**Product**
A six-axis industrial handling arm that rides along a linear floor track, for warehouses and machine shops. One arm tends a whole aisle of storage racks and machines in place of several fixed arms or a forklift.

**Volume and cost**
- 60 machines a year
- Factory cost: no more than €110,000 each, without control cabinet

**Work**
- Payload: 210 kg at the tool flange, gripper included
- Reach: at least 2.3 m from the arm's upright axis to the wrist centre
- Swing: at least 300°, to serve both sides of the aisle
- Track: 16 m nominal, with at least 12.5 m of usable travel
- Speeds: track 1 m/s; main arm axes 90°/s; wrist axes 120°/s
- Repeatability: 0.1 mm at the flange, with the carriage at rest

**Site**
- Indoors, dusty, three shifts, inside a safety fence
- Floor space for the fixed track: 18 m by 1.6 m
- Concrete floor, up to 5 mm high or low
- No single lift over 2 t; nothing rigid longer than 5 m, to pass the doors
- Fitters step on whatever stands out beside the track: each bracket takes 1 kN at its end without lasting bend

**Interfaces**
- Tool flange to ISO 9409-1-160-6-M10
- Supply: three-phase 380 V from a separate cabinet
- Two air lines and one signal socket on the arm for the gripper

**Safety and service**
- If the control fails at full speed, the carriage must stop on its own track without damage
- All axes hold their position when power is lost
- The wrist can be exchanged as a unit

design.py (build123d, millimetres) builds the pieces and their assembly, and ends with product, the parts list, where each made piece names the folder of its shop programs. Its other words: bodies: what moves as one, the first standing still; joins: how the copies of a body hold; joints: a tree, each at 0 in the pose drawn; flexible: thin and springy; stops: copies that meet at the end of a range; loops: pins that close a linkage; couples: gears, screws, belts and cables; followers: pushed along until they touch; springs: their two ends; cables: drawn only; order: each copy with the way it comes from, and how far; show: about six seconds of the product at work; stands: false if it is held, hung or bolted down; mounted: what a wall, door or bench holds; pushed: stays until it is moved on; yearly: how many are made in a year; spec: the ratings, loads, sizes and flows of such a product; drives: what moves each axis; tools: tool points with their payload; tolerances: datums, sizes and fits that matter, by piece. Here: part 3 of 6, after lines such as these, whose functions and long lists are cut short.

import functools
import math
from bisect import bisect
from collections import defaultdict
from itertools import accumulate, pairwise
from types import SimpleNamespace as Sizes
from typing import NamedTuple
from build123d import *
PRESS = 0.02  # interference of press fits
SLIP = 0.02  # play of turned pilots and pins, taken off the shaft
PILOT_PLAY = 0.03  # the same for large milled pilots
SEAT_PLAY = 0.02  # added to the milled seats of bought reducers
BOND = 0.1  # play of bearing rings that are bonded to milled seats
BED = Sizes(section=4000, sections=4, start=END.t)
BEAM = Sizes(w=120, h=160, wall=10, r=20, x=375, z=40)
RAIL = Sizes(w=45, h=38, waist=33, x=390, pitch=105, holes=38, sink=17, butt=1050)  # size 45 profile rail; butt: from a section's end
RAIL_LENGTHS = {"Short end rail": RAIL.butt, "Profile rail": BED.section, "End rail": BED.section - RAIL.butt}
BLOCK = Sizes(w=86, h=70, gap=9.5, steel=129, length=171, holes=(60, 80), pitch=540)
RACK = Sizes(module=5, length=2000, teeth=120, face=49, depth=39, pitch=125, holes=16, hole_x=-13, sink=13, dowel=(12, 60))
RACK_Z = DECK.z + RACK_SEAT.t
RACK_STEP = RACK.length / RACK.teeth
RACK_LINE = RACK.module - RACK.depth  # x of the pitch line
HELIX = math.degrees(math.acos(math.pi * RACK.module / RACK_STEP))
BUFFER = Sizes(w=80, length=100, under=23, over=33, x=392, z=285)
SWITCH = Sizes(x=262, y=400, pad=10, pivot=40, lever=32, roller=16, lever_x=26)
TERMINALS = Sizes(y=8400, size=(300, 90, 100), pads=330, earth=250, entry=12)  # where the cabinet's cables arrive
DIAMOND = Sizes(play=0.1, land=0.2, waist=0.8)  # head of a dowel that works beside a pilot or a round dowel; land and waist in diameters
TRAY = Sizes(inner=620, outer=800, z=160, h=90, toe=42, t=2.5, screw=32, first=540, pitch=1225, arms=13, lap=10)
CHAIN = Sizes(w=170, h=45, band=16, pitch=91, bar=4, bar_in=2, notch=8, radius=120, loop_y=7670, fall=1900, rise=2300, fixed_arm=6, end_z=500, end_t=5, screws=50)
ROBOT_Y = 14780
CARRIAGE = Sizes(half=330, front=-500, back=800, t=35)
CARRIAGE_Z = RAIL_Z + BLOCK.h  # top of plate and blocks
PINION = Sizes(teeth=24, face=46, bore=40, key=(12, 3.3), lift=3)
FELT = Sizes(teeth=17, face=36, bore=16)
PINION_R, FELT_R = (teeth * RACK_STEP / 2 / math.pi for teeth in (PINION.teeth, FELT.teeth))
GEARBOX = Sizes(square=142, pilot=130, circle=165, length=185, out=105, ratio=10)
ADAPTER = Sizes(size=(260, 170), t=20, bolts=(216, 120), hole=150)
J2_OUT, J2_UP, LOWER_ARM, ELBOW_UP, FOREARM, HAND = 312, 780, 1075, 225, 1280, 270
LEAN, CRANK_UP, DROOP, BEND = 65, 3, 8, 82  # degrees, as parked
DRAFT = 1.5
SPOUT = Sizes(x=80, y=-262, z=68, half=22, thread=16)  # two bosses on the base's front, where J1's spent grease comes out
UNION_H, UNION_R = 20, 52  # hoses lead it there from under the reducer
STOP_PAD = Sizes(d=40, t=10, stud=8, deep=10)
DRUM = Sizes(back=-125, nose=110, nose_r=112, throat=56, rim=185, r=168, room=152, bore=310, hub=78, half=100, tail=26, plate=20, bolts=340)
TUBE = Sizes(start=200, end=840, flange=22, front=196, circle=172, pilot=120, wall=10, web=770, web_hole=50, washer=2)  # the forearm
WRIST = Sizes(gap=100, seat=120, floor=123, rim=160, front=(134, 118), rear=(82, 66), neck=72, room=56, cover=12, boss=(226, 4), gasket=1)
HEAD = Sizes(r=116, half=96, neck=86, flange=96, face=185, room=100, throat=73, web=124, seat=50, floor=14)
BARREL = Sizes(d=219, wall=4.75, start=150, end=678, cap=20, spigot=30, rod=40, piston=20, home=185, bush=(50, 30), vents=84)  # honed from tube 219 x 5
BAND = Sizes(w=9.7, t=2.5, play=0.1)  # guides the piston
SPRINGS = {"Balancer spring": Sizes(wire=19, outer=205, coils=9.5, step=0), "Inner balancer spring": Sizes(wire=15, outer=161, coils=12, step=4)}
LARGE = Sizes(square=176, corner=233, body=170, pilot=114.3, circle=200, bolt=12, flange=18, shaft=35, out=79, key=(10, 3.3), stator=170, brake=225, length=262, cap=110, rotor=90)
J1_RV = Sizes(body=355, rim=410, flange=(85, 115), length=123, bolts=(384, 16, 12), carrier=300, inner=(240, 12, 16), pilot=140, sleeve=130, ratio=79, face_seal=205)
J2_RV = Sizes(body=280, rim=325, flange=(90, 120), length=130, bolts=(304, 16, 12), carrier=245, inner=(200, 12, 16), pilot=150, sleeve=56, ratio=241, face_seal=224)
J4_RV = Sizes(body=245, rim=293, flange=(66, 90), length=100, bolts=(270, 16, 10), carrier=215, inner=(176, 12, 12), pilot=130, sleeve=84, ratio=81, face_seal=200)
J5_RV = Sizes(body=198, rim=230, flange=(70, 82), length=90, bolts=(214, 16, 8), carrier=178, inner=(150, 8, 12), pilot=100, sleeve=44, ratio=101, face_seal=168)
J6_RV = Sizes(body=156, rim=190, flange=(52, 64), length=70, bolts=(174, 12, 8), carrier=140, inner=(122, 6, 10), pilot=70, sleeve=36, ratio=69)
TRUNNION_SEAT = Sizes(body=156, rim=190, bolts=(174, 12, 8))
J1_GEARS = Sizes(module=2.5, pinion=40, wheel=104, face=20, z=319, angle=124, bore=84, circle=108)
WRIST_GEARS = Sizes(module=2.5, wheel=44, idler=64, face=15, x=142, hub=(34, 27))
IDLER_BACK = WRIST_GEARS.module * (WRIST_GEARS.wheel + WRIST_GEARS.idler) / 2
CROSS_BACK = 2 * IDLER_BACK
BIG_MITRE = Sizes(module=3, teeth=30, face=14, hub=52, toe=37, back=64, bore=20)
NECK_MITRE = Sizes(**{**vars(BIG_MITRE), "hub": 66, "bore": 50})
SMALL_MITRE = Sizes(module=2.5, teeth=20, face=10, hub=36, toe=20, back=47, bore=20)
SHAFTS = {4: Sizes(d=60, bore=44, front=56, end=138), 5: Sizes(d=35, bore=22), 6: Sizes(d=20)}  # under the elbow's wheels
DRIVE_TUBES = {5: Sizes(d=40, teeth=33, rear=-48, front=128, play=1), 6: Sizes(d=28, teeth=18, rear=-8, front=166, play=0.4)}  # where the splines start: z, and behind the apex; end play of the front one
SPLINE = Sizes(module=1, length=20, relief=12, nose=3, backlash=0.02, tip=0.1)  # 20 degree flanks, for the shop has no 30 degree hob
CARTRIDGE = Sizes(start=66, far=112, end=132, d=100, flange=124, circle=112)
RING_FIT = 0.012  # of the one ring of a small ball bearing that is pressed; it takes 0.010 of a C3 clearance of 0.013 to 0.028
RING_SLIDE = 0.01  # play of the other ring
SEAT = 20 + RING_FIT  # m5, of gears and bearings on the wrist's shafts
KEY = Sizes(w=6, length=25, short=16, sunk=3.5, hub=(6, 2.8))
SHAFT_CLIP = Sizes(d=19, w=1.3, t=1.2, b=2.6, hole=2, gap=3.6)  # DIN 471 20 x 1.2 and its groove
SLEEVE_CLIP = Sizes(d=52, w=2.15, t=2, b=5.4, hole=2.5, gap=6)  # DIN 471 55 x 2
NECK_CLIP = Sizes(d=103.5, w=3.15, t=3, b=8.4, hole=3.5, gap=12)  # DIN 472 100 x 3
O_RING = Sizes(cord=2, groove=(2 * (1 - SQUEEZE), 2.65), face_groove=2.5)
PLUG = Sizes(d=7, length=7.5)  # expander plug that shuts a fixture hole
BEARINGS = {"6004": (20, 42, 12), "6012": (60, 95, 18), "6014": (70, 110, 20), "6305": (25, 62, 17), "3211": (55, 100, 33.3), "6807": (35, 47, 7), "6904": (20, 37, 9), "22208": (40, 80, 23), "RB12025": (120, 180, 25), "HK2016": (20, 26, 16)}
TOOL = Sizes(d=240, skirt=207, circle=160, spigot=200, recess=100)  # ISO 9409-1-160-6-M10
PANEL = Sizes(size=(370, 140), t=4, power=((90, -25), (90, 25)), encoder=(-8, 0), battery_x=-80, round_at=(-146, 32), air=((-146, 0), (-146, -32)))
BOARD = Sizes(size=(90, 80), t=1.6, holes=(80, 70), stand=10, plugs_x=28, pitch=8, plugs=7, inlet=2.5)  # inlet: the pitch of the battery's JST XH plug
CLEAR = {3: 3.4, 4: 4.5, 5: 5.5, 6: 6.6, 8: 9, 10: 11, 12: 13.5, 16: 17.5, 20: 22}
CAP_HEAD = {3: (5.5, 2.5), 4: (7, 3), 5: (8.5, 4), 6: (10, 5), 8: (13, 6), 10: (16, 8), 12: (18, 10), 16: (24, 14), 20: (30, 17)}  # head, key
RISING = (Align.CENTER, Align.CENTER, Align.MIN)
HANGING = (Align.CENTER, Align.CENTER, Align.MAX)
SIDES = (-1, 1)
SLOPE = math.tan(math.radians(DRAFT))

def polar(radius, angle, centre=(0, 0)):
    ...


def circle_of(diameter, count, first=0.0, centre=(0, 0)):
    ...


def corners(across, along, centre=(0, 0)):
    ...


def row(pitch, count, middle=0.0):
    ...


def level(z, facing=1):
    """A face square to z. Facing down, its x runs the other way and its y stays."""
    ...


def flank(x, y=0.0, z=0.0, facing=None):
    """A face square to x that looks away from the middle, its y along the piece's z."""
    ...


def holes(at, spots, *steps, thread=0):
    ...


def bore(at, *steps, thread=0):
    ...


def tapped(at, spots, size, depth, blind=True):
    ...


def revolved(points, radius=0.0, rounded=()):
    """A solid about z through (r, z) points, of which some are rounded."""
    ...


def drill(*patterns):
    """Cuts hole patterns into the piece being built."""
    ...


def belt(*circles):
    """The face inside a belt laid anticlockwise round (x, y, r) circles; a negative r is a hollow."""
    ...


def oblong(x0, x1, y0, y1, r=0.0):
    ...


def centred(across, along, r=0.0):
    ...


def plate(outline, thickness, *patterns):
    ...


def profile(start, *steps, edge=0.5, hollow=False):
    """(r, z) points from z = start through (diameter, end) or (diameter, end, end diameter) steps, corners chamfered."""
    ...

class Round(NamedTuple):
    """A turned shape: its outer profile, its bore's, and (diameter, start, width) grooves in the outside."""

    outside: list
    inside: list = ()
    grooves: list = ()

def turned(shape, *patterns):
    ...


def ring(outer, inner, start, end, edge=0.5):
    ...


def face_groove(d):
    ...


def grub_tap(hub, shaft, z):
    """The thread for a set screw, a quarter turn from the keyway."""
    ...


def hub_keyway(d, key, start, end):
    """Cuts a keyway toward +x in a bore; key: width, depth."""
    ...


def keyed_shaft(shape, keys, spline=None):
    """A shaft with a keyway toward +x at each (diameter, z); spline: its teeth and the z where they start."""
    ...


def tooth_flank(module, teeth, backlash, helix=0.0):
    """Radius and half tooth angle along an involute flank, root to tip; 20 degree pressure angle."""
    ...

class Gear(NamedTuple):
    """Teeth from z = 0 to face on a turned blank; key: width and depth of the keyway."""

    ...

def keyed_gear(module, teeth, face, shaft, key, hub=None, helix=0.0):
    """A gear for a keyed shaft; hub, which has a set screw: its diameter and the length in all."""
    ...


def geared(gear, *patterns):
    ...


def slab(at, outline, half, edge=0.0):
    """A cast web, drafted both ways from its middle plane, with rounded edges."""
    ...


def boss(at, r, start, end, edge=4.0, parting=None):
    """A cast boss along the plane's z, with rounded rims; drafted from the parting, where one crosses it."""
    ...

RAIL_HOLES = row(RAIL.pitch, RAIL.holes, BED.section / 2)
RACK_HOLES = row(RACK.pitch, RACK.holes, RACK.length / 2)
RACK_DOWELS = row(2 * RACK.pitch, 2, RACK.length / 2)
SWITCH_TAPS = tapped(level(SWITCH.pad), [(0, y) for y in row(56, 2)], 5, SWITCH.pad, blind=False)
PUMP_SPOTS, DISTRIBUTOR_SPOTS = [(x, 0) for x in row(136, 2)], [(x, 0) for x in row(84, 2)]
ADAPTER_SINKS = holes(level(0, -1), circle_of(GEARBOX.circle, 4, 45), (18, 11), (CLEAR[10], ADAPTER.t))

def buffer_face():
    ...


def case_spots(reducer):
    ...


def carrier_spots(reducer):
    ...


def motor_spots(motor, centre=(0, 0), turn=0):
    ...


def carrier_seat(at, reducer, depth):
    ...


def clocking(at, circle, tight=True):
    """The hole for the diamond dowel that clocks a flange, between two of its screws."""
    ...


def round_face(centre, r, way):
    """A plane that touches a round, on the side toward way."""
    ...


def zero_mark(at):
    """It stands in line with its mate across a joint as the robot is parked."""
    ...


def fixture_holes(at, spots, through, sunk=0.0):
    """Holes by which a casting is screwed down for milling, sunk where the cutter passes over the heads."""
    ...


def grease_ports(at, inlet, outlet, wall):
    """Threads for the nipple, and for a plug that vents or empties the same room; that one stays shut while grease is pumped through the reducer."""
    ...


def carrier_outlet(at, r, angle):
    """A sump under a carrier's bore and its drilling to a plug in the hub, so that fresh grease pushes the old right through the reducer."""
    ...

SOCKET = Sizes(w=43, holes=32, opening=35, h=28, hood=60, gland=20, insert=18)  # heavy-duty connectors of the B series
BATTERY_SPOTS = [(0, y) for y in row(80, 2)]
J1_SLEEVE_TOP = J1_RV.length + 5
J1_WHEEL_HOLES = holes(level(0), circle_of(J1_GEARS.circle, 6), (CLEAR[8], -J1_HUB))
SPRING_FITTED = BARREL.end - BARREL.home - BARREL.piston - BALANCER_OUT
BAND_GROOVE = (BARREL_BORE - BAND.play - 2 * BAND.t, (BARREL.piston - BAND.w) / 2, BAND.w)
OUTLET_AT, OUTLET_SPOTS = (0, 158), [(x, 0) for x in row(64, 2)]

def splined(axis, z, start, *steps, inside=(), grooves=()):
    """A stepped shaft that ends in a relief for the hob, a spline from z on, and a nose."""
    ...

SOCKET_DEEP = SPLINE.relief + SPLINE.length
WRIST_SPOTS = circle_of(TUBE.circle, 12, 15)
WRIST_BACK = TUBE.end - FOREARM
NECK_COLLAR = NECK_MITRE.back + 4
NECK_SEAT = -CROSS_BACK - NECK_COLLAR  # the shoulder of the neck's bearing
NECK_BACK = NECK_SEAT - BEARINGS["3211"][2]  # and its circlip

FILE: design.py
WRIST_REAR = [bore(level(WRIST_BACK - 5, -1), (104, 45), (BEARINGS["3211"][1], NECK_SEAT - WRIST_BACK + 5, 1), (96, NECK_SEAT - WRIST_BACK + 12)), tapped(level(WRIST_BACK, -1), WRIST_SPOTS, 10, 24)]
RIM_FRONT, RIM_REAR = sum(WRIST.front) / 2, sum(WRIST.rear) / 2
RIM_SPOTS = [*(polar(RIM_FRONT, a) for a in (-8, 57, 123, 188)), *(polar(RIM_REAR, a, (0, -CROSS_BACK)) for a in (-8, -90, 188))]
RIM_SPOTS += [(side * (RIM_SPOTS[0][0] + RIM_SPOTS[4][0]) / 2, (RIM_SPOTS[0][1] + RIM_SPOTS[4][1]) / 2) for side in SIDES]
CARTRIDGE_SPOTS = circle_of(CARTRIDGE.circle, 4, 45)
CHEEK_SEATS = {-1: J5_RV, 1: TRUNNION_SEAT}
WRIST_FIXTURE = fixture_holes(flank(WRIST.seat), circle_of(TRUNNION_SEAT.rim - 15, 6), WRIST.seat - WRIST.gap, sunk=17)
NECK_R = WRIST.rear[0] + WRIST.rim * SLOPE
NECK_PORTS = [tapped(round_face((0, 0, -CROSS_BACK), NECK_R, (0, *polar(1, angle))), [(0, 0)], size, NECK_R - WRIST.room + 1, blind=False) for angle, size in ((-15, 6), (195, 10))]  # grease for the mitre gears
MARK_X = WRIST.gap + 6
WRIST_PINS = [clocking(level(WRIST_BACK, -1), -TUBE.circle, False), zero_mark(round_face((MARK_X, 0, 0), WRIST.front[0] + (WRIST.rim - MARK_X + 2) * SLOPE, (0, 1, 0)))]


def wrist_outline(which, grown=0.0):
    """The cheek seen from the side: 0 its rim, 1 its gear pocket."""
    return belt((0, 0, WRIST.front[which] + grown), (0, -CROSS_BACK, WRIST.rear[which] + grown))


def wrist_holes(side):
    """Seats of reducer or trunnion, idler pin and cartridge, their screws, and the cover's."""
    floor, seat, sunk = flank(side * WRIST.floor), flank(side * WRIST.seat), WRIST.floor - WRIST.seat
    return [
        bore(floor, (CHEEK_SEATS[side].rim + 2, sunk), (CHEEK_SEATS[side].body + SEAT_PLAY, WRIST.floor - WRIST.gap, 1)),
        holes(floor, [(0, -CROSS_BACK)], (CARTRIDGE.flange + 2, sunk), (CARTRIDGE.d, WRIST.floor - 56, 1)),
        holes(floor, [(0, -IDLER_BACK)], (32, sunk), (20, WRIST.floor - WRIST.gap, 0.5)),
        tapped(seat, case_spots(CHEEK_SEATS[side]), 8, WRIST.seat - WRIST.gap, blind=False),
        tapped(seat, [(x, y - CROSS_BACK) for x, y in CARTRIDGE_SPOTS], 5, 11),
        tapped(flank(side * WRIST.rim), RIM_SPOTS, 6, 14),
    ]


@functools.cache
def wrist_body():
    neck = [(TUBE.front / 2, WRIST_BACK + 32), (WRIST.neck, WRIST_BACK + 48)]
    with BuildPart() as body:
        add(slab(Plane.YZ, wrist_outline(0, WRIST.rim * SLOPE), WRIST.rim))
        add(revolved([(0, WRIST_BACK), (TUBE.front / 2, WRIST_BACK), *neck, (WRIST.neck + 6, -CROSS_BACK), (0, -CROSS_BACK)], 10, neck))
        for side in SIDES:
            with BuildSketch(flank(side * WRIST.rim)):
                add(wrist_outline(1))
            extrude(amount=WRIST.floor - WRIST.rim, taper=DRAFT, mode=Mode.SUBTRACT)
    return body.part


@functools.cache
def wrist_rooms():
    """The gap in which the head swings, and the room of the mitre gears."""
    with BuildPart() as gap:
        with BuildSketch(Plane.YZ):
            add(oblong(-150, 150, 15 - CROSS_BACK, 150))
            with Locations((0, -CROSS_BACK)):
                Circle(72, mode=Mode.SUBTRACT)
        extrude(amount=WRIST.gap, both=True)
    with BuildPart() as gears:
        add(boss(flank(0, 0, -CROSS_BACK), WRIST.room, -58, 58, 3))
        add(revolved([(0, WRIST_BACK - 60), (45, WRIST_BACK - 60), (45, NECK_SEAT + 6), (51, NECK_SEAT + 6), (51, -CROSS_BACK), (0, -CROSS_BACK)]))
    return gap.part, gears.part


def make_wrist_housing():
    with BuildPart() as housing:
        add(wrist_body())
        add(turned(Round(profile(WRIST_BACK - 5, (TUBE.pilot - PILOT_PLAY, WRIST_BACK + 5), edge=1))))
        for room in wrist_rooms():
            add(room, mode=Mode.SUBTRACT)
        drill(*WRIST_REAR, *wrist_holes(-1), *wrist_holes(1), WRIST_FIXTURE, *NECK_PORTS, *WRIST_PINS)
        with Locations((0, 0, NECK_BACK)):
            Cylinder(NECK_CLIP.d / 2, NECK_CLIP.w, align=HANGING, mode=Mode.SUBTRACT)
    return housing.part


WRIST_COVER_HOLES = holes(level(WRIST.cover), RIM_SPOTS, (11, 4), (CLEAR[6], WRIST.cover))
WRIST_PORTS = grease_ports(level(WRIST.cover), (0, -IDLER_BACK - 50), (0, -CROSS_BACK - 45), WRIST.cover)


def make_wrist_gasket():
    return plate(wrist_outline(0) - wrist_outline(1), WRIST.gasket, holes(level(WRIST.gasket), RIM_SPOTS, (CLEAR[6], WRIST.gasket)))


def make_wrist_cover():
    with BuildPart() as cover:
        extrude(wrist_outline(0), amount=WRIST.cover)
        chamfer(cover.edges().group_by(Axis.Z)[-1], 1)
        add(turned(Round(profile(1, (WRIST.boss[0], WRIST.cover + WRIST.boss[1]), edge=2))))
        drill(WRIST_COVER_HOLES, *WRIST_PORTS)
    return cover.part


HEAD_LEFT = [bore(flank(-HEAD.half), (J5_RV.body + 6, HEAD.half - HEAD.seat, 1)), *carrier_seat(flank(-HEAD.seat), J5_RV, 24)]
HEAD_OUTLET = carrier_outlet(flank(-HEAD.seat), HEAD.r, 270)
HEAD_RIGHT = bore(flank(HEAD.half), (BEARINGS["6014"][1] + BOND, 21, 1), (102, 26))  # the bearing finds its place along the axis before the compound sets
HEAD_FRONT = [bore(level(HEAD.face), (J6_RV.body + SEAT_PLAY, 7, 0.5)), bore(level(HEAD.web), (BEARINGS["6305"][1], 17, 0.5), (56, 32)), tapped(level(HEAD.face), case_spots(J6_RV), 8, 21)]
HEAD_PORTS = [  # the grease passes the open bearing and the mitre gears to this plug, or the J6 reducer to the plug in its carrier
    tapped(round_face((0, 0, HEAD.web + 14), HEAD.neck, (0, 1, 0)), [(0, 0)], 6, HEAD.neck - HEAD.throat + 1, blind=False),
    tapped(round_face((20, 0, 0), HEAD.r, (0, 0, -1)), [(0, 0)], 10, HEAD.r - HEAD.room + 1, blind=False),
]
HEAD_PINS = [
    clocking(flank(-HEAD.seat), J5_RV.inner[0]),
    zero_mark(round_face((HEAD.half - 12, 0, 0), HEAD.r, (0, *polar(1, -BEND)))),
    zero_mark(round_face((0, 0, HEAD.face - 8), HEAD.flange, (0, 1, 0))),
]


@functools.cache
def head_body():
    neck = [(HEAD.neck, HEAD.face - 40), (HEAD.flange, HEAD.face - 26)]
    with BuildPart() as body:
        add(boss(Plane.YZ, HEAD.r, -HEAD.half, HEAD.half, 8))
        add(revolved([(0, 0), (HEAD.neck, 0), *neck, (HEAD.flange, HEAD.face), (0, HEAD.face)], 8, neck))
    return body.part


@functools.cache
def head_room():
    line = [(30, 0), (30, HEAD.web - 30), (24, HEAD.web - 30), (24, HEAD.web), (HEAD.throat, HEAD.web), (HEAD.throat, HEAD.face + 50)]
    with BuildPart() as room:
        add(boss(Plane.YZ, HEAD.room, -HEAD.floor, HEAD.half - 25, 8))
        add(revolved([(0, 0), *line, (0, line[-1][1])], 8, [line[-2]]))
    return room.part


def make_wrist_head():
    with BuildPart() as head:
        add(head_body())
        add(head_room(), mode=Mode.SUBTRACT)
        drill(*HEAD_LEFT, *HEAD_OUTLET, HEAD_RIGHT, *HEAD_FRONT, *HEAD_PORTS, *HEAD_PINS)
    return head.part


def mitre_key(mitre):
    return [(mitre.bore, (mitre.toe + mitre.back) / 2)]


# The neck's two shafts, one inside the other: z back from the apex
NECK_KEYS = {5: mitre_key(NECK_MITRE), 6: mitre_key(SMALL_MITRE)}
INNER_SEAT = [SMALL_MITRE.back + SHAFT_CLIP.w + z for z in (0, BEARINGS["6904"][2])]
SLEEVE_GROOVE = (SLEEVE_CLIP.d, NECK_COLLAR + BEARINGS["3211"][2], SLEEVE_CLIP.w)
NEEDLE_END, NEEDLE_SEAT, NEEDLE_RACE = DRIVE_TUBES[5].front - SPLINE.relief, 25.98, 19.995  # N6 and h5
NECK_SHAFTS = {
    5: splined(5, DRIVE_TUBES[5].front, NECK_MITRE.toe, (NECK_MITRE.bore + PRESS, NECK_MITRE.back), (64, NECK_COLLAR), (BEARINGS["3211"][0] + PRESS, 108), grooves=[SLEEVE_GROOVE],
        inside=[(39, INNER_SEAT[0]), (BEARINGS["6904"][1], INNER_SEAT[1]), (32, NEEDLE_END - 17), (NEEDLE_SEAT, NEEDLE_END), (25, NEEDLE_END + SOCKET_DEEP + SPLINE.nose)]),
    6: splined(6, DRIVE_TUBES[6].front, SMALL_MITRE.toe, (SEAT, INNER_SEAT[1] + SHAFT_CLIP.w / 2), (NEEDLE_RACE, DRIVE_TUBES[6].front - SPLINE.relief / 2), grooves=[(SHAFT_CLIP.d, z, SHAFT_CLIP.w) for z in (SMALL_MITRE.back, INNER_SEAT[1])]),
}
TWIN_SEAT = profile(CARTRIDGE.start, (42, CARTRIDGE.start + 12), (37, CARTRIDGE.far), (42, CARTRIDGE.end), hollow=True)
BEARING_CARTRIDGE = Round(profile(CARTRIDGE.start, (64, WRIST.gap - 4), (CARTRIDGE.d - SLIP, WRIST.seat), (CARTRIDGE.flange, CARTRIDGE.end), edge=1), TWIN_SEAT)
CARTRIDGE_HOLES = holes(level(CARTRIDGE.end), CARTRIDGE_SPOTS, (CLEAR[5], CARTRIDGE.end - WRIST.seat))

TRUNNION_GROOVE = (TRUNNION_SEAT.body - 2 * O_RING.groove[0], WRIST.gap + 9, O_RING.groove[1])
TRUNNION = Round(profile(CARTRIDGE.start, (70 + PRESS, HEAD.half), (80, WRIST.gap + 2), (TRUNNION_SEAT.body - SLIP, WRIST.seat), (TRUNNION_SEAT.rim, CARTRIDGE.end), edge=1), TWIN_SEAT, [TRUNNION_GROOVE])
TRUNNION_HOLES = holes(level(CARTRIDGE.end), case_spots(TRUNNION_SEAT), (CLEAR[8], CARTRIDGE.end - WRIST.seat))
GEAR_END = WRIST_GEARS.x + WRIST_GEARS.face
GEAR_GROOVE = (SHAFT_CLIP.d, GEAR_END, SHAFT_CLIP.w)
HUB_START = GEAR_END - WRIST_GEARS.hub[1]
GEAR_SPACER = ring(26, 20.1, CARTRIDGE.far + BEARINGS["6004"][2], HUB_START)  # faced to leave the shaft 0.1 of end play
SHORT_CROSS, LONG_CROSS = (Round(profile(mitre.toe, (SEAT, mitre.back), (25, CARTRIDGE.start), (SEAT, WRIST.rim)), grooves=[GEAR_GROOVE]) for mitre in (BIG_MITRE, SMALL_MITRE))
SHORT_KEYS, LONG_KEYS = ([*mitre_key(mitre), (20, (HUB_START + GEAR_END) / 2)] for mitre in (BIG_MITRE, SMALL_MITRE))
J6_FACE = HEAD.face + J6_RV.flange[1]  # the reducer's output
J6_SOCKET = 28  # depth of the keyed bore in its input
J6_INPUT = Round(profile(SMALL_MITRE.toe, (SEAT, SMALL_MITRE.back), (SEAT + 5, HEAD.web), (32, J6_FACE - J6_RV.length - 0.3), (SEAT, J6_FACE - J6_RV.length + J6_SOCKET - 1)))
J6_INPUT_KEYS = [*mitre_key(SMALL_MITRE), (20, J6_FACE - J6_RV.length + (J6_SOCKET - 1) / 2)]
IDLER_SEAT = (WRIST_GEARS.x + 1, WRIST_GEARS.x + 1 + BEARINGS["6004"][2])
IDLER_PIN = Round(profile(WRIST.gap + 2, (20 + 2 * PRESS, WRIST.seat), (26, IDLER_SEAT[0]), (20 - RING_SLIDE, WRIST.rim)), grooves=[(SHAFT_CLIP.d, IDLER_SEAT[1], SHAFT_CLIP.w)])
WRIST_WHEEL = keyed_gear(WRIST_GEARS.module, WRIST_GEARS.wheel, WRIST_GEARS.face, 20, KEY.hub, WRIST_GEARS.hub)._replace(taps=())  # a circlip holds it
IDLER_TIP = WRIST_GEARS.module * (WRIST_GEARS.idler + 2) / 2
IDLER = Gear(WRIST_GEARS.module, WRIST_GEARS.idler, WRIST_GEARS.face, Round([(IDLER_TIP, 0), (IDLER_TIP, WRIST_GEARS.face)], profile(0, (42 - RING_FIT, IDLER_SEAT[1] - WRIST_GEARS.x), (37, WRIST_GEARS.face), hollow=True)), 42 - RING_FIT)
TOOL_FLANGE = Round(
    profile(TOOL.skirt, (TOOL.d, TOOL.skirt + 28), (TOOL.d, HAND - 8, TOOL.spigot + 6), (TOOL.spigot, HAND), edge=1),
    profile(TOOL.skirt, (180, J6_FACE), (J6_RV.pilot, HAND - 8), (TOOL.recess, HAND), hollow=True),
)
TOOL_HOLES = [
    holes(level(HAND), carrier_spots(J6_RV), (18, 11), (CLEAR[10], HAND - J6_FACE)),
    tapped(level(HAND), circle_of(TOOL.circle, 6), 10, HAND - J6_FACE, blind=False),
    holes(level(HAND), [polar(TOOL.circle / 2, 90)], (10, HAND - J6_FACE, 0.5)),  # the tool's dowel
]
TOOL_PINS = [clocking(level(J6_FACE, -1), J6_RV.inner[0]), zero_mark(round_face((0, 0, TOOL.skirt + 6), TOOL.d / 2, (0, 1, 0)))]


def make_bearing_cartridge():
    return turned(BEARING_CARTRIDGE, CARTRIDGE_HOLES)


def make_trunnion():
    return turned(TRUNNION, TRUNNION_HOLES)


def make_neck_shaft(axis):
    return keyed_shaft(NECK_SHAFTS[axis], NECK_KEYS[axis], (DRIVE_TUBES[axis].teeth, DRIVE_TUBES[axis].front))


def make_short_cross_shaft():
    return keyed_shaft(SHORT_CROSS, SHORT_KEYS)


def make_long_cross_shaft():
    return keyed_shaft(LONG_CROSS, LONG_KEYS)


def make_j6_input_shaft():
    return keyed_shaft(J6_INPUT, J6_INPUT_KEYS)


def make_gear_spacer():
    return turned(GEAR_SPACER)


def make_idler_pin():
    return turned(IDLER_PIN)


def make_wrist_idler():
    return geared(IDLER)


def make_wrist_wheel():
    return geared(WRIST_WHEEL)


def make_tool_flange():
    return turned(TOOL_FLANGE, *TOOL_HOLES, *TOOL_PINS)


# ======== Bought parts: fasteners ========


def shank(d, length):
    return [(0, -length), (d / 2 - 0.1 * d, -length), (d / 2, 0.1 * d - length)]


def socketed(points, key, depth):
    with BuildPart() as screw:
        add(revolved(points))
        with BuildSketch(level(points[-1][1])):
            RegularPolygon(key / 2, 6, major_radius=False)
        extrude(amount=-depth, mode=Mode.SUBTRACT)
    return screw.part


@functools.cache
def make_cap_screw(d, length):
    head, key = CAP_HEAD[d]
    return socketed([*shank(d, length), (d / 2, 0), (head / 2, 0), (head / 2, 0.9 * d), (head / 2 - 0.09 * d, d), (0, d)], key, 0.55 * d)


@functools.cache
def make_button_screw(d, length):
    head, key = {5: (9.5, 3), 6: (10.5, 4), 10: (17.5, 6)}[d]
    return socketed([*shank(d, length), (d / 2, 0), (head / 2, 0), (head / 2, 0.08 * d), (0.4 * head, 0.36 * d), (0.24 * head, 0.55 * d), (0, 0.55 * d)], key, 0.33 * d)


@functools.cache
def make_sunk_screw(d, length):
    head, key = {6: (13.44, 4), 20: (40, 12)}[d]
    return socketed([*shank(d, length), (d / 2, (d - head) / 2), (head / 2, 0), (0, 0)], key, 0.35 * d)


def make_set_screw(d, length):
    return socketed([*shank(d, length), (d / 2, 0), (0, 0)], d / 2, 0.4 * length)


def make_dowel(d, length):
    return turned(Round(profile(0, (d, length), edge=d / 10)))


def make_diamond_dowel(d, length):
    """The round half is pressed in. The head bears on two lands toward y, and leaves room along x, where the other fit lies."""
    head, land, waist = d - DIAMOND.play, DIAMOND.land * d, DIAMOND.waist * d
    tip = waist / (waist - land) * math.sqrt(head**2 - land**2) / 2
    with BuildPart() as dowel:
        add(turned(Round(profile(0, (d, length / 2), (head, length), edge=d / 10))))
        with BuildSketch(level(length / 2)):
            Circle(d)
            Polygon((waist / 2, 0), (0, tip), (-waist / 2, 0), (0, -tip), align=None, mode=Mode.SUBTRACT)
        extrude(amount=length / 2, mode=Mode.SUBTRACT)
    return dowel.part


def make_washer(d, outer, t):
    return turned(ring(outer, d, 0, t, 0))


def hexagon(flats, start, end):
    with BuildSketch(level(start)) as face:
        RegularPolygon(flats / 2, 6, major_radius=False)
    extrude(face.sketch, amount=end - start)


def hex_fitting(points, flats, start, end):
    with BuildPart() as fitting:
        add(revolved(points))
        hexagon(flats, start, end)
    return fitting.part


@functools.cache
def make_nut(d, flats, height):
    with BuildPart() as nut:
        hexagon(flats, 0, height)
        Hole(d / 2)
    return nut.part


def make_levelling_screw():
    return hex_fitting([*shank(20, 60), (10, 0), (0, 0)], 30, 0, 12.5)


def make_stud(d, length):
    return turned(Round(profile(-length, (d, 0), edge=1.5)))


def make_stop_pad():
    r = STOP_PAD.d / 2
    return revolved([*shank(STOP_PAD.stud, STOP_PAD.deep - 1), (STOP_PAD.stud / 2, 0), (r, 0), (r, STOP_PAD.t), (0, STOP_PAD.t)], 2, [(r, STOP_PAD.t)])


def make_anchor():
    """The stud with its washer and nut; the 125 that are bonded into the floor are left off."""
    return hex_fitting([(0, 0), (8, 0), (8, BEAM.z), (15, BEAM.z), (15, BEAM.z + 3), (8, BEAM.z + 3), (8, BEAM.z + 26), (7, BEAM.z + 27), (0, BEAM.z + 27)], 24, BEAM.z + 3, BEAM.z + 17)


def make_relief_valve():
    return hex_fitting([*shank(10, 10), (5, 0), (7, 0), (7, 20), (14, 20), (14, 36), (11, 39), (0, 39)], 17, 0, 8)


def make_hose_union():
    with BuildPart() as union:
        add(hex_fitting([*shank(10, 8), (5, 0), (6.8, 0), (6.8, UNION_H), (0, UNION_H)], 14, 0, 8))
        drill(bore(level(UNION_H), (8, 14), (6, UNION_H + 8)))
    return union.part


def make_grease_outlet():
    """Drawn with its screw cap on."""
    with BuildPart() as outlet:
        add(hex_fitting([*shank(16, SPOUT.thread), (8, 0), (10, 0), (10, 18), (8, 20), (0, 20)], 22, 0, 7))
        drill(bore(level(-SPOUT.thread, -1), (8, 14), (6, SPOUT.thread + 16)))
    return outlet.part


def make_standoff():
    with BuildPart() as post:
        add(hex_fitting([*shank(3, PANEL.t), (1.5, 0), (0, 0)], 5.5, 0, BOARD.stand))
        drill(bore(level(BOARD.stand), (3, 7)))
    return post.part


def make_circlip(size, outward):
    """Drawn sprung into its groove; outward: 1 on a shaft, -1 in a bore."""
    r, lug = size.d / 2, 1.1 * size.hole
    across = size.gap / 2 + lug
    with BuildPart() as clip:
        with BuildSketch():
            for (radius, off), mode in zip(sorted([(r, 0), (r + outward * 0.8 * size.b, outward * 0.2 * size.b)], reverse=True), (Mode.ADD, Mode.SUBTRACT)):
                with Locations((0, off)):
                    Circle(radius, mode=mode)
            Rectangle(2 * across, size.d, align=(Align.CENTER, Align.MAX), mode=Mode.SUBTRACT)
            with Locations(*[(side * across, -math.sqrt((r + outward * 1.05 * lug) ** 2 - across**2)) for side in SIDES]):
                Circle(lug)
                Circle(size.hole / 2, mode=Mode.SUBTRACT)
        extrude(amount=size.t)
    return clip.part


def make_sealing_plug():
    """It drops in loose, and its ball spreads it into the wall; drawn spread, as a press fit."""
    return revolved([*shank(PLUG.d + 4 * PRESS, PLUG.length), (PLUG.d / 2 + 2 * PRESS, 0), (2.6, 0), (2.6, -2), (0, -0.6)])


def make_clamp(size):
    """A loop round a bundle along y, with a foot toward +x."""
    r = size.d / 2 + size.t
    with BuildPart() as clamp:
        with BuildSketch(Plane.XZ):
            Rectangle(size.off + size.w / 2, 2 * size.t, align=(Align.MIN, Align.MIN))
            with Locations((0, r)):
                Circle(r)
                Circle(size.d / 2, mode=Mode.SUBTRACT)
        extrude(amount=size.w / 2, both=True)
        drill(holes(level(2 * size.t), [(size.off, 0)], (CLEAR[size.screw], 2 * size.t)))
    return clamp.part


def make_grommet(hole, d, wall, flange):
    return turned(Round(profile(-wall, (1.03 * hole, 0), *[(hole + 2 * flange, 2)] * bool(flange)), profile(-wall, (d, 2 * bool(flange)), hollow=True)))


LUG = Sizes(palm=9.5, hole=5.3, t=1.7, tube=5.5, bore=3.8, end=18.25)


def make_earth_lug():
    with BuildPart() as lug:
        extrude(belt((0, 0, LUG.palm / 2), (LUG.palm + 1, 0, 2)), amount=LUG.t)
        Hole(LUG.hole / 2)
        with Locations(flank(LUG.palm, 0, LUG.tube / 2 + 0.2)):
            add(turned(ring(LUG.tube, LUG.bore, 0, LUG.end - LUG.palm, 0)))
    return lug.part


# ======== Bought parts: bearings and seals ========


@functools.cache
def make_bearing_ring(name, outer):
    d, big, width = BEARINGS[name]
    race, rib, play = d / 2 + 0.16 * (big - d), 0.12 * (big - d), 0.04 * outer
    track = [(race + play, 0), (race + play, width / 2 - rib), (race + rib + play, width / 2), (race + play, width / 2 + rib), (race + play, width)]
    return turned(Round(profile(0, (big, width), edge=0.6), track) if outer else Round(track, profile(0, (d, width), edge=0.6, hollow=True)))


def make_shaft_seal(d, outer, width):
    tight = outer / 2 + 0.15
    return revolved([(tight, 0), (tight, width), (d / 2 + 1, width), (d / 2, 2), (d / 2 + 3, 1), (d / 2 + 3, width - 2), (outer / 2 - 2, width - 2), (outer / 2 - 2, 0)])


def make_lip_seal(d, outer, width):
    """A slim seal or a wiper, without a spring."""
    tight = outer / 2 + 0.1
    return revolved([(tight, 0), (tight, width), (d / 2 + 1, width), (d / 2, 0.6), (d / 2 + 0.8, 0.2), (d / 2 + 1.8, width - 1.2), (outer / 2 - 1, width - 1.2), (outer / 2 - 1, 0)])


def make_o_ring(d, cord=O_RING.cord):
    with BuildPart() as seal:
        Torus((d + cord) / 2, cord / 2)
    return seal.part


def make_rod_bush():
    """Pressed in, its bore closes to 0.05 over the rod."""
    return turned(ring(BARREL.bush[0] + 2 * PRESS, BARREL.rod + 0.09, 0, BARREL.bush[1]))


def make_guide_band():
    d, start, width = BAND_GROOVE
    return turned(ring(d + 2 * BAND.t, d, start, start + width, 0))


def make_balancer_spring(name):
    spring = SPRINGS[name]
    return turned(ring(spring.outer, spring.outer - 2 * spring.wire, 0, SPRING_FITTED - 2 * spring.step, 0))


# ======== Bought parts: servo motors, flange at z = 0 and shaft toward -z ========

LARGE_PLUG = Sizes(thread=40, pitch=1.5, d=48, h=58, outlet=32, reach=62, lift=36)
POWER_PLUG = Sizes(thread=23, pitch=1, d=30, h=34, outlet=22, reach=42, lift=22)
SIGNAL_PLUG = Sizes(thread=12, pitch=1, d=17, h=26, outlet=13, reach=26, lift=18)


def power_plug(motor):
    return LARGE_PLUG if motor is LARGE else POWER_PLUG


def power_socket(motor):
    return flank(motor.body / 2, 0, (motor.stator + motor.brake) / 2)


def signal_socket(motor):
    return flank(motor.body / 2 - 8, 26, (motor.brake + motor.length) / 2 - 2)


def motor_section(motor):
    """A square with its corners cut back for the flange screws."""
    with BuildSketch() as section:
        Rectangle(motor.body, motor.body)
        across = motor.circle - 2.5 * motor.bolt
        Rectangle(across, across, rotation=45, mode=Mode.INTERSECT)
        fillet(section.vertices(), 6)
    return section.sketch


def motor_holes(motor):
    return holes(level(motor.flange), motor_spots(motor), (CLEAR[motor.bolt], motor.flange))


def make_motor_stator(motor):
    with BuildPart() as stator:
        with BuildSketch():
            Rectangle(motor.square, motor.square)
            Circle(motor.corner / 2, mode=Mode.INTERSECT)
        extrude(amount=motor.flange)
        extrude(motor_section(motor), amount=motor.stator)
        add(turned(Round(profile(-3, (motor.pilot - SLIP, 2)))))
        drill(motor_holes(motor), bore(level(motor.stator), (motor.rotor + 2, motor.stator - 30), (motor.shaft + 5.08, motor.stator + 3)))
    return stator.part


def shaft_key(d, key, start, end):
    with BuildSketch(flank(d / 2 - 3, 0, (start + end) / 2)) as outline:
        SlotOverall(end - start, key[0], rotation=90)
    extrude(outline.sketch, amount=key[1] + 2.7)


def make_motor_rotor(motor):
    """The shaft is h6 with a DIN 6885 key. It slides into its H7 hub in anti-fretting paste, for the motor's bearings and encoder bear no press."""
    with BuildPart() as rotor:
        add(turned(Round(profile(-motor.out, (motor.shaft - SLIP, -6), (motor.shaft + 5, 30.1), (motor.rotor, motor.stator - 0.1), (20, motor.brake + 8), edge=1))))
        shaft_key(motor.shaft, motor.key, 3 - motor.out, -10)
    return rotor.part


def make_motor_brake(motor):
    with BuildPart() as brake:
        with BuildSketch(level(motor.stator)):
            add(motor_section(motor))
        extrude(amount=motor.brake - motor.stator)
        chamfer(brake.edges().group_by(Axis.Z)[-1], 4)
        chamfer(brake.edges().group_by(Axis.Z)[0], 1.5)
        with Locations(power_socket(motor)):
            Cylinder(power_plug(motor).thread / 2, 10, align=RISING)
        drill(bore(level(motor.brake), (20.08, motor.brake - motor.stator)))
    return brake.part


def make_motor_encoder(motor):
    with BuildPart() as encoder:
        add(revolved([(0, motor.brake), (motor.cap / 2, motor.brake), (motor.cap / 2, motor.length), (0, motor.length)], 8, [(motor.cap / 2, motor.length)]))
        with Locations(signal_socket(motor)):
            Box(20, 20, motor.body / 2 - 30, align=HANGING)
            Cylinder(SIGNAL_PLUG.thread / 2, 8, align=RISING)
        drill(bore(level(motor.brake, -1), (22, 9)))
    return encoder.part


def make_angle_plug(plug):
    with BuildPart() as shell:
        add(turned(Round(profile(0, (plug.d, 10), (plug.d - 3, plug.h), edge=1))))
        with Locations(flank(0, 0, plug.lift)):
            Cylinder(plug.outlet / 2, plug.reach, align=RISING)
        drill(bore(level(0, -1), (plug.thread, 11)))
    return shell.part


# ======== Bought parts: reducers, output face at z = 0 and input side toward +z ========


def seal_z(reducer):
    """The case's O-ring lies on the pilot that enters the housing."""
    return reducer.flange[0] - 8 if reducer in (J2_RV, J5_RV) else (reducer.flange[1] + reducer.length) / 2


def case_holes(reducer):
    start, end = reducer.flange
    if reducer is J4_RV:
        return tapped(level(end), case_spots(reducer), reducer.bolts[2], end - start, blind=False)
    return holes(level(end) if reducer in (J2_RV, J5_RV) else level(start, -1), case_spots(reducer), (CLEAR[reducer.bolts[2]], end - start))


def carrier_holes(reducer):
    size = reducer.inner[2]
    if reducer in (J1_RV, J6_RV):
        return tapped(level(0, -1), carrier_spots(reducer), size, 2 * size)
    return holes(level(reducer.length), carrier_spots(reducer), (CAP_HEAD[size][0] + 2, size + 1), (CLEAR[size], reducer.length))


def main_bearing(reducer, play):
    """Where the case runs on the carrier, on a pair of angular races."""
    r, rib, length = reducer.carrier / 2 + play, (reducer.body - reducer.carrier) / 5, reducer.length
    return [(r, 4), (r, 0.2 * length), (r + rib, 0.2 * length + rib), (r + rib, 0.8 * length - rib), (r, 0.8 * length), (r, length)]


def input_bearing(reducer, play):
    r, middle = reducer.sleeve / 2 + play, reducer.length / 2
    return [(r, 0), (r, middle - 8), (r + 6, middle), (r, middle + 8), (r, reducer.length)]


def make_reducer_case(reducer):
    with BuildPart() as case:
        outside = profile(4, (reducer.body - SLIP, reducer.flange[0]), (reducer.rim, reducer.flange[1]), (reducer.body - SLIP, reducer.length), edge=0.8)
        add(turned(Round(outside, main_bearing(reducer, 0.05)), case_holes(reducer)))
        if reducer in (J1_RV, J4_RV):  # their cases turn with a link
            drill(clocking(level(reducer.flange[1]), reducer.bolts[0], False))
        with BuildSketch(level(seal_z(reducer))):
            Circle(reducer.body / 2 + 1)
            Circle(reducer.body / 2 - O_RING.groove[0], mode=Mode.SUBTRACT)
        extrude(amount=O_RING.groove[1] / 2, both=True, mode=Mode.SUBTRACT)
    return case.part


def make_reducer_seal(reducer):
    with BuildPart() as seal, Locations((0, 0, seal_z(reducer))):
        Torus(reducer.body / 2 - O_RING.groove[0] + O_RING.cord / 2, O_RING.cord / 2)
    return seal.part


J6_OUTLET = tapped(level(-12, -1), [(0, 0)], 10, 11, blind=False)


def make_reducer_carrier(reducer):
    pilot = reducer.pilot / 2 - SLIP
    outside = [(pilot - 1, -5), (pilot, -4), (pilot, 0), (reducer.carrier / 2, 0), *main_bearing(reducer, 0)]
    mouth = reducer.sleeve / 2 - 8
    with BuildPart() as carrier:
        add(turned(Round(outside, [(mouth, -5), (mouth, -1), (reducer.sleeve / 2 + 0.05, -1), *input_bearing(reducer, 0.05)])))
        if reducer is J6_RV:  # it is closed, for the tool flange is open
            add(turned(Round(profile(J6_OUTLET.at.origin.Z, (reducer.sleeve, -1), edge=0)), J6_OUTLET))
        else:
            add(FLIP * face_groove(reducer.face_seal), mode=Mode.SUBTRACT)
        drill(carrier_holes(reducer), clocking(level(0, -1), -reducer.inner[0], False))
    return carrier.part


def make_carrier_seal(reducer):
    with BuildPart() as seal, Locations((0, 0, O_RING.groove[0] - O_RING.cord / 2)):
        Torus((reducer.face_seal + O_RING.cord) / 2, O_RING.cord / 2)
    return seal.part


SLEEVE_TAPS = tapped(level(J1_SLEEVE_TOP), J1_WHEEL_HOLES.spots, 8, 18)


def make_reducer_input(reducer):
    line, length = input_bearing(reducer, 0), reducer.length
    with BuildPart() as shaft:
        if reducer is J1_RV:
            add(turned(Round([*line, (reducer.sleeve / 2, J1_SLEEVE_TOP)]), bore(level(J1_SLEEVE_TOP), (J1_GEARS.bore, J1_SLEEVE_TOP)), SLEEVE_TAPS))
        elif reducer is J2_RV:
            add(turned(Round([*line, (reducer.sleeve / 2, length + 30)]), bore(level(length + 30), (LARGE.shaft, 68, 1))))
            hub_keyway(LARGE.shaft, LARGE.key, length - 38, length + 30)
        elif reducer is J4_RV:
            depth = SHAFTS[4].end - DRUM.nose
            add(turned(Round(line), bore(level(0, -1), (SHAFTS[4].front, depth, 1), (SHAFTS[4].bore, length))))
            hub_keyway(SHAFTS[4].front, KEY.hub, 0, depth)
        elif reducer is J5_RV:
            start, end = HUB_START - HEAD.seat, GEAR_END - HEAD.seat
            add(turned(Round([*line[:-1], (reducer.sleeve / 2, start), *profile(start, (SEAT, WRIST.rim - HEAD.seat), edge=0)], grooves=[(SHAFT_CLIP.d, end, SHAFT_CLIP.w)])))
            shaft_key(20, KEY.hub, start + 1, end - 1)
        else:
            add(turned(Round(line), bore(level(length), (20, J6_SOCKET, 1))))
            hub_keyway(20, KEY.hub, length - J6_SOCKET, length)
    return shaft.part


GEARBOX_TAPS = [tapped(level(0, -1), ADAPTER_SINKS.spots, 10, 20), tapped(level(GEARBOX.length), motor_spots(LARGE), 12, 28, blind=False)]


def make_gearbox_case():
    with BuildPart() as case:
        extrude(centred(GEARBOX.square, GEARBOX.square, 10), amount=30)
        add(turned(Round(profile(-12, (GEARBOX.pilot - SLIP, 2), (GEARBOX.square - 2, GEARBOX.length - 2), edge=1))))
        with BuildSketch(level(GEARBOX.length)):
            RectangleRounded(LARGE.square, LARGE.square, 14)
        extrude(amount=-28)
        add(turned(Round(profile(-12, (50.1, 10), (110, 97), (70, 120), (60.1, GEARBOX.length - 8), (LARGE.pilot, GEARBOX.length), edge=0))), mode=Mode.SUBTRACT)
        drill(*GEARBOX_TAPS)
    return case.part


PINION_Z = RACK_Z + PINION.lift
GEARBOX_Z = CARRIAGE_Z + ADAPTER.t
SHAFT_END_TAP = tapped(level(PINION_Z - GEARBOX_Z + 1, -1), [(0, 0)], 16, 32)


def make_gearbox_output():
    tip = PINION_Z - GEARBOX_Z
    with BuildPart() as shaft:
        add(turned(Round(profile(tip + 1, (PINION.bore + PRESS, tip + PINION.face), (50, 10.1), (109.9, 90), edge=1)), SHAFT_END_TAP))
        shaft_key(PINION.bore, PINION.key, tip + 3, tip + PINION.face - 3)
    return shaft.part


def make_gearbox_input():
    top = GEARBOX.length - 12
    with BuildPart() as sun:
        add(turned(Round(profile(90.1, (69.9, 119.9), (60, top), edge=1)), bore(level(top), (LARGE.shaft, 70, 1))))
        hub_keyway(LARGE.shaft, LARGE.key, top - 70, top)
    return sun.part


MITRES = {"J5 driving mitre gear": NECK_MITRE, "J5 driven mitre gear": BIG_MITRE, "J6 driving mitre gear": SMALL_MITRE, "J6 driven mitre gear": SMALL_MITRE}


def mitre_tap(gear):
    return grub_tap(gear.hub, gear.bore, gear.back - 6)


def make_mitre_gear(gear):
    """A bevel gear of 1:1 with its apex at the origin and a tooth on +x."""
    r, module, lean = gear.module * gear.teeth / 2, gear.module, math.sqrt(0.5)
    cone, shaft = r / lean, gear.bore
    toe = 1 - gear.face / cone
    tip, foot = (r + module * lean, r - module * lean), (r - 1.6 * module * lean, r + 1.6 * module * lean)
    blank = [(shaft / 2, gear.toe), (toe * 2 * r - gear.toe, gear.toe), (toe * tip[0], toe * tip[1]), tip, foot, (gear.hub / 2, foot[1]), (gear.hub / 2, gear.back), (shaft / 2, gear.back)]
    side = [polar(radius, 180 * lean / gear.teeth - half) for radius, half in tooth_flank(module, gear.teeth / lean, 0.08 * module)]
    side.append(tuple(2 * b - a for a, b in zip(*side[-2:])))
    sections = []
    for share in (toe - 0.05, 1.05):
        left, right = ([Vector(r + (u - cone) * lean, hand * v, r - (u - cone) * lean) * share for u, v in side] for hand in SIDES)
        sections.append(Wire([Edge.make_spline(left), Edge.make_line(left[-1], right[-1]), Edge.make_spline(right[::-1]), Edge.make_line(right[0], left[0])]))
    gap = Solid.make_loft(sections, ruled=True)
    with BuildPart() as wheel:
        add(revolved(blank))
        with PolarLocations(0, gear.teeth, 180 / gear.teeth):
            add(gap, mode=Mode.SUBTRACT)
        hub_keyway(shaft, KEY.hub, gear.toe, gear.back)
        drill(mitre_tap(gear))
    return wheel.part


# ======== Bought parts: track ========


def rail_section(play=0.0):
    w, waist, h = RAIL.w / 2 + play, RAIL.waist / 2 + play, RAIL.h + play
    right = [(w, 0), (w, 16), (waist, 21), (waist, 25), (w, 30), (w, h - 3), (w - 3, h)]
    return Face(Wire.make_polygon([(x, 0, z) for x, z in [*right, *[(-x, z) for x, z in reversed(right)]]]))


RACK_RUN = BED.sections * BED.section
RAIL_SINKS = {length: holes(level(RAIL.h), [(0, y) for y in RAIL_HOLES if y < length], (20, RAIL.sink), (14, RAIL.h)) for length in RAIL_LENGTHS.values()}
RACK_SINKS = holes(level(RACK.face), [(RACK.hole_x, y0 + y) for y0 in range(0, RACK_RUN, RACK.length) for y in RACK_HOLES], (20, RACK.sink), (14, RACK.face))
RACK_PINS = holes(level(RACK.face), [(RACK.hole_x, y0 + y) for y0 in range(0, RACK_RUN, RACK.length) for y in RACK_DOWELS], (RACK.dowel[0], RACK.face))
BLOCK_TAPS = tapped(level(BLOCK.h), corners(*BLOCK.holes), 10, 18)
BUFFER_TAP = tapped(Plane.XZ, [(0, 0)], 20, 25)


def make_profile_rail(length):
    with BuildPart() as rail:
        extrude(rail_section(), amount=length, dir=(0, 1, 0))
        drill(RAIL_SINKS[length])
    return rail.part


def make_guide_block():
    with BuildPart() as block:
        with Locations((0, 0, BLOCK.gap)):
            Box(BLOCK.w, BLOCK.steel, BLOCK.h - BLOCK.gap, align=RISING)
            Box(BLOCK.w - 3, BLOCK.length, BLOCK.h - BLOCK.gap - 6, align=RISING)  # end caps and seals
        with Locations(Plane((0, 0, BLOCK.h - 16), z_dir=(0, 1, 0))):
            Cylinder(5, BLOCK.length + 20)  # oil ports
        extrude(rail_section(0.05), amount=BLOCK.length, both=True, mode=Mode.SUBTRACT)
        drill(BLOCK_TAPS)
    return block.part


def make_rack_set():
    """Helical teeth toward -x."""
    flank_slope, slant = math.tan(math.radians(20)) / math.cos(math.radians(HELIX)), RACK.face * math.tan(math.radians(HELIX))
    root, half = RACK_LINE + 1.25 * RACK.module, RACK_STEP / 4 - 0.03
    tooth = [(root, -half - 1.25 * RACK.module * flank_slope), (-RACK.depth, -half + RACK.module * flank_slope)]
    tooth += [(x, -y) for x, y in reversed(tooth)]
    start, end = RACK_STEP, RACK_RUN - RACK_STEP
    line = [(0, start), (root, start), *[(x, y + (k + 0.5) * RACK_STEP) for k in range(1, round(end / RACK_STEP)) for x, y in tooth], (root, end), (0, end)]
    with BuildPart() as rack:
        add(Solid.extrude(Face(Wire.make_polygon([(x, y - slant / 2) for x, y in line])), (0, slant, RACK.face)))
        drill(RACK_SINKS, RACK_PINS)
    return rack.part


def make_felt_pinion():
    return geared(Gear(RACK.module, FELT.teeth, FELT.face, ring(2 * (FELT_R + RACK.module), FELT.bore + 0.1, 0, FELT.face), FELT.bore, helix=-HELIX))


FELT_DROP = CARRIAGE_Z - CARRIAGE.t - PINION_Z


def make_felt_axle():
    line = profile(-FELT_DROP - 4.1, (26, -FELT_DROP - 0.1), (FELT.bore, FELT.face - FELT_DROP + 0.1), (23, 0), (12, CARRIAGE.t), (8, CARRIAGE.t + 12))
    return hex_fitting([(0, line[0][1]), *line, (0, line[-1][1])], 24, -10, 0)


def make_buffer():
    with BuildPart() as block:
        with BuildSketch(Plane.XZ):
            add(buffer_face())
        extrude(amount=-BUFFER.length)
        fillet(block.edges().group_by(Axis.Y)[-1], 5)
        drill(BUFFER_TAP)
    return block.part


SWITCH_HOLES = holes(level(6), SWITCH_TAPS.spots, (CLEAR[5], 6))


def make_switch_body():
    with BuildPart() as switch:
        extrude(centred(40, 70, 4), amount=6)
        extrude(centred(40, 40, 4), amount=SWITCH.pivot + 14)
        drill(SWITCH_HOLES, bore(flank(20, 0, SWITCH.pivot), (8.1, 16), (12.1, 20.1)))
    return switch.part


def make_switch_lever():
    with BuildPart() as lever:
        with Locations(flank(0, 0, SWITCH.pivot)):
            add(turned(Round(profile(0, (12, 3.9), (8, SWITCH.lever_x - 3)))))
        with BuildSketch(flank(SWITCH.lever_x - 5, 0, SWITCH.pivot)):
            add(belt((0, 0, 7), (0, SWITCH.lever, 5)))
        extrude(amount=3)
        with Locations(flank(SWITCH.lever_x - 2, 0, SWITCH.pivot + SWITCH.lever)):
            Cylinder(SWITCH.roller / 2, 7, align=RISING)
    return lever.part


PUMP_HOLES = holes(level(8), PUMP_SPOTS, (CLEAR[6], 8))
DISTRIBUTOR_HOLES = holes(level(8), DISTRIBUTOR_SPOTS, (CLEAR[6], 8))
OUTLET_HOLES = holes(level(8), OUTLET_SPOTS, (CLEAR[6], 8))
TERMINAL_HOLES = holes(level(6), [(x, y) for x in row(TERMINALS.pads, 2) for _, y in SWITCH_TAPS.spots], (CLEAR[5], 6))
BATTERY_HOLES = holes(level(4), BATTERY_SPOTS, (CLEAR[4], 4))
PUMP_PORTS = [(flank(55, -30, 60), 16, 14), (flank(-55, 40, 24), 10, 10)]
OUTLET_PORTS = [(Plane((x, 0, 30)), 12, 8) for x in row(14, 3)]
TERMINAL_PORTS = [(Plane((x, 0, TERMINALS.size[2])), d, TERMINALS.entry) for x, d in ((-33, 62), (31, 62), (120, 16))]


def make_footed_box(foot, size, pattern, ports=()):
    """A unit that stands on a flange: the flange's sides, the box's sides and height, and its (face, diameter, height) glands."""
    with BuildPart() as unit:
        extrude(centred(*size[:2], 5), amount=size[2])
        fillet(unit.edges().group_by(Axis.Z)[-1], 2)
        extrude(centred(*foot, 4), amount=pattern.steps[0][1])
        drill(pattern)
        for face, d, height in ports:
            with Locations(face):
                Cylinder(d / 2, height, align=RISING)
    return unit.part


def make_oil_tank():
    return turned(Round(profile(90, (104, 215), (40, 228), edge=3)))


def socket_holes(size):
    """For the screws into the panel; the threads and the holes of the screws that lock the hood."""
    locks = [(0, y) for y in row(size.holes, 2)]
    return holes(level(4), corners(SOCKET.holes, size.holes), (CLEAR[4], 4)), tapped(level(SOCKET.h), locks, 4, 8), holes(level(SOCKET.h + 3), locks, (CLEAR[4], 3))


def make_panel_socket(size):
    with BuildPart() as socket:
        extrude(centred(SOCKET.w, size.holes + 10, 3), amount=4)
        extrude(centred(SOCKET.w, size.holes - 10, 4), amount=SOCKET.h)
        extrude(centred(SOCKET.opening - 1, size.holes - 19, 2), amount=-SOCKET.insert)
        extrude(centred(14, size.holes + 10, 3), amount=SOCKET.h)
        drill(*socket_holes(size)[:2])
    return socket.part

def make_panel_plug(size):
    top = SOCKET.h + SOCKET.hood
    with BuildPart() as hood:
        with BuildSketch(level(SOCKET.h)):
            RectangleRounded(SOCKET.w, size.holes - 10, 4)
        extrude(amount=SOCKET.hood)
        fillet(hood.edges().group_by(Axis.Z)[-1], 3)
        with BuildSketch(level(top)), Locations(*[(0, y) for y in size.glands]):
            RegularPolygon(14.5, 6, major_radius=False)
        extrude(amount=SOCKET.gland)
        with BuildSketch(level(SOCKET.h)):
            RectangleRounded(14, size.holes + 10, 3)
        extrude(amount=3)
        drill(socket_holes(size)[2])
    return hood.part


def make_bulkhead():
    """A round socket or an air union through the panel, on an M16 thread."""
    with BuildPart() as union:
        add(hex_fitting([*shank(16, 16), (8, 0), (8, 18), (0, 18)], 22, 0, 6))
        drill(bore(level(18), (10, 12), (6, 34)))
    return union.part


CHAIN_FIXED_Y = TRAY.first + CHAIN.fixed_arm * TRAY.pitch


@functools.cache
def chain_line():
    """The chain's middle in (y, z): along the tray, round its loop, down onto the glide rails and up to the carriage."""
    low, end = TRAY.z + TRAY.t + CHAIN.h / 2, CHAIN.end_z + CHAIN.h / 2
    top, glide, ahead = low + 2 * CHAIN.radius, low + CHAIN.h, [(1, 0), (1, 0)]
    with BuildLine() as line:
        Line((CHAIN_FIXED_Y, low), (CHAIN.loop_y, low))
        ThreePointArc((CHAIN.loop_y, low), (CHAIN.loop_y - CHAIN.radius, low + CHAIN.radius), (CHAIN.loop_y, top))
        Spline((CHAIN.loop_y, top), (CHAIN.loop_y + CHAIN.fall, glide), tangents=ahead)
        Line((CHAIN.loop_y + CHAIN.fall, glide), (ROBOT_Y - CHAIN.rise, glide))
        Spline((ROBOT_Y - CHAIN.rise, glide), (ROBOT_Y - 200, end), tangents=ahead)
        Line((ROBOT_Y - 200, end), (ROBOT_Y, end))
    return line.wire()


def make_chain_run(moving):
    """The links that rise to the carriage, or those that lie in the tray, with their end bracket."""
    line = chain_line()
    count = round(line.length / CHAIN.pitch)
    rise = count - round(CHAIN.rise / CHAIN.pitch)
    shares = [k / count for k in (range(rise, count + 1) if moving else range(rise + 1))]
    pins = [line.position_at(share) for share in shares]
    links = [Location((a + b) / 2, math.degrees(math.atan2((b - a).Y, (b - a).X))) for a, b in pairwise(pins)]
    half, reach = CHAIN.h / 2, CHAIN.pitch / 2 - 18
    edges = [[], []]
    for side, edge in zip(SIDES, edges):  # each side plate is notched at its pins
        for k, share in enumerate(shares):
            edge.append(pins[k] + line.tangent_at(share).rotate(Axis.Z, 90) * side * (half - CHAIN.notch))
            edge += [(link * Pos(way * reach, side * half)).position for link in links[k : k + 1] for way in SIDES]
    band = Solid.extrude(Plane.YZ * Face(Wire.make_polygon([*edges[0], *reversed(edges[1])])), (CHAIN.band, 0, 0))
    bar, end = plate(centred(34, CHAIN.bar), CHAIN.w - CHAIN.band), CHAIN_HOLES[moving]
    with BuildPart() as chain:
        add([Pos(x, 0, 0) * band for x in (-CHAIN.w / 2, CHAIN.w / 2 - CHAIN.band)])
        add([Plane.YZ.location * link * Pos(0, side * (half - CHAIN.bar_in - CHAIN.bar / 2), (CHAIN.band - CHAIN.w) / 2) * bar for link in links for side in SIDES])
        add(end.at.location * Pos(0, 0, -CHAIN.end_t) * plate(oblong(-44, 44, -55, 15), CHAIN.end_t, end._replace(at=level(CHAIN.end_t))))
    return chain.part


CHAIN_HOLES = [holes(Plane((0, y, z + CHAIN.end_t)), [(x, 0) for x in row(CHAIN.screws, 2)], (CLEAR[5], CHAIN.end_t)) for y, z in ((CHAIN_FIXED_Y, TRAY.z), (ROBOT_Y, CHAIN.end_z))]


# ======== Bought parts: stock units ========

GREASE_NIPPLE_D = 6  # thread, major diameter
GREASE_NIPPLE_DEEP = 5.5  # length of the thread
GREASE_NIPPLE_AF = 7  # hexagon, across flats
GREASE_NIPPLE_BODY = 3  # height of the hexagon
GREASE_NIPPLE_ANGLE = 0  # the head's lean from the thread's axis
GREASE_NIPPLE_Z = 3  # height at which the head's axis leaves the thread's
GREASE_NIPPLE_OUT = 0  # along the head's axis to its foot
GREASE_NIPPLE_HEAD = 6.5  # diameter of the head's bead, which the coupler grips
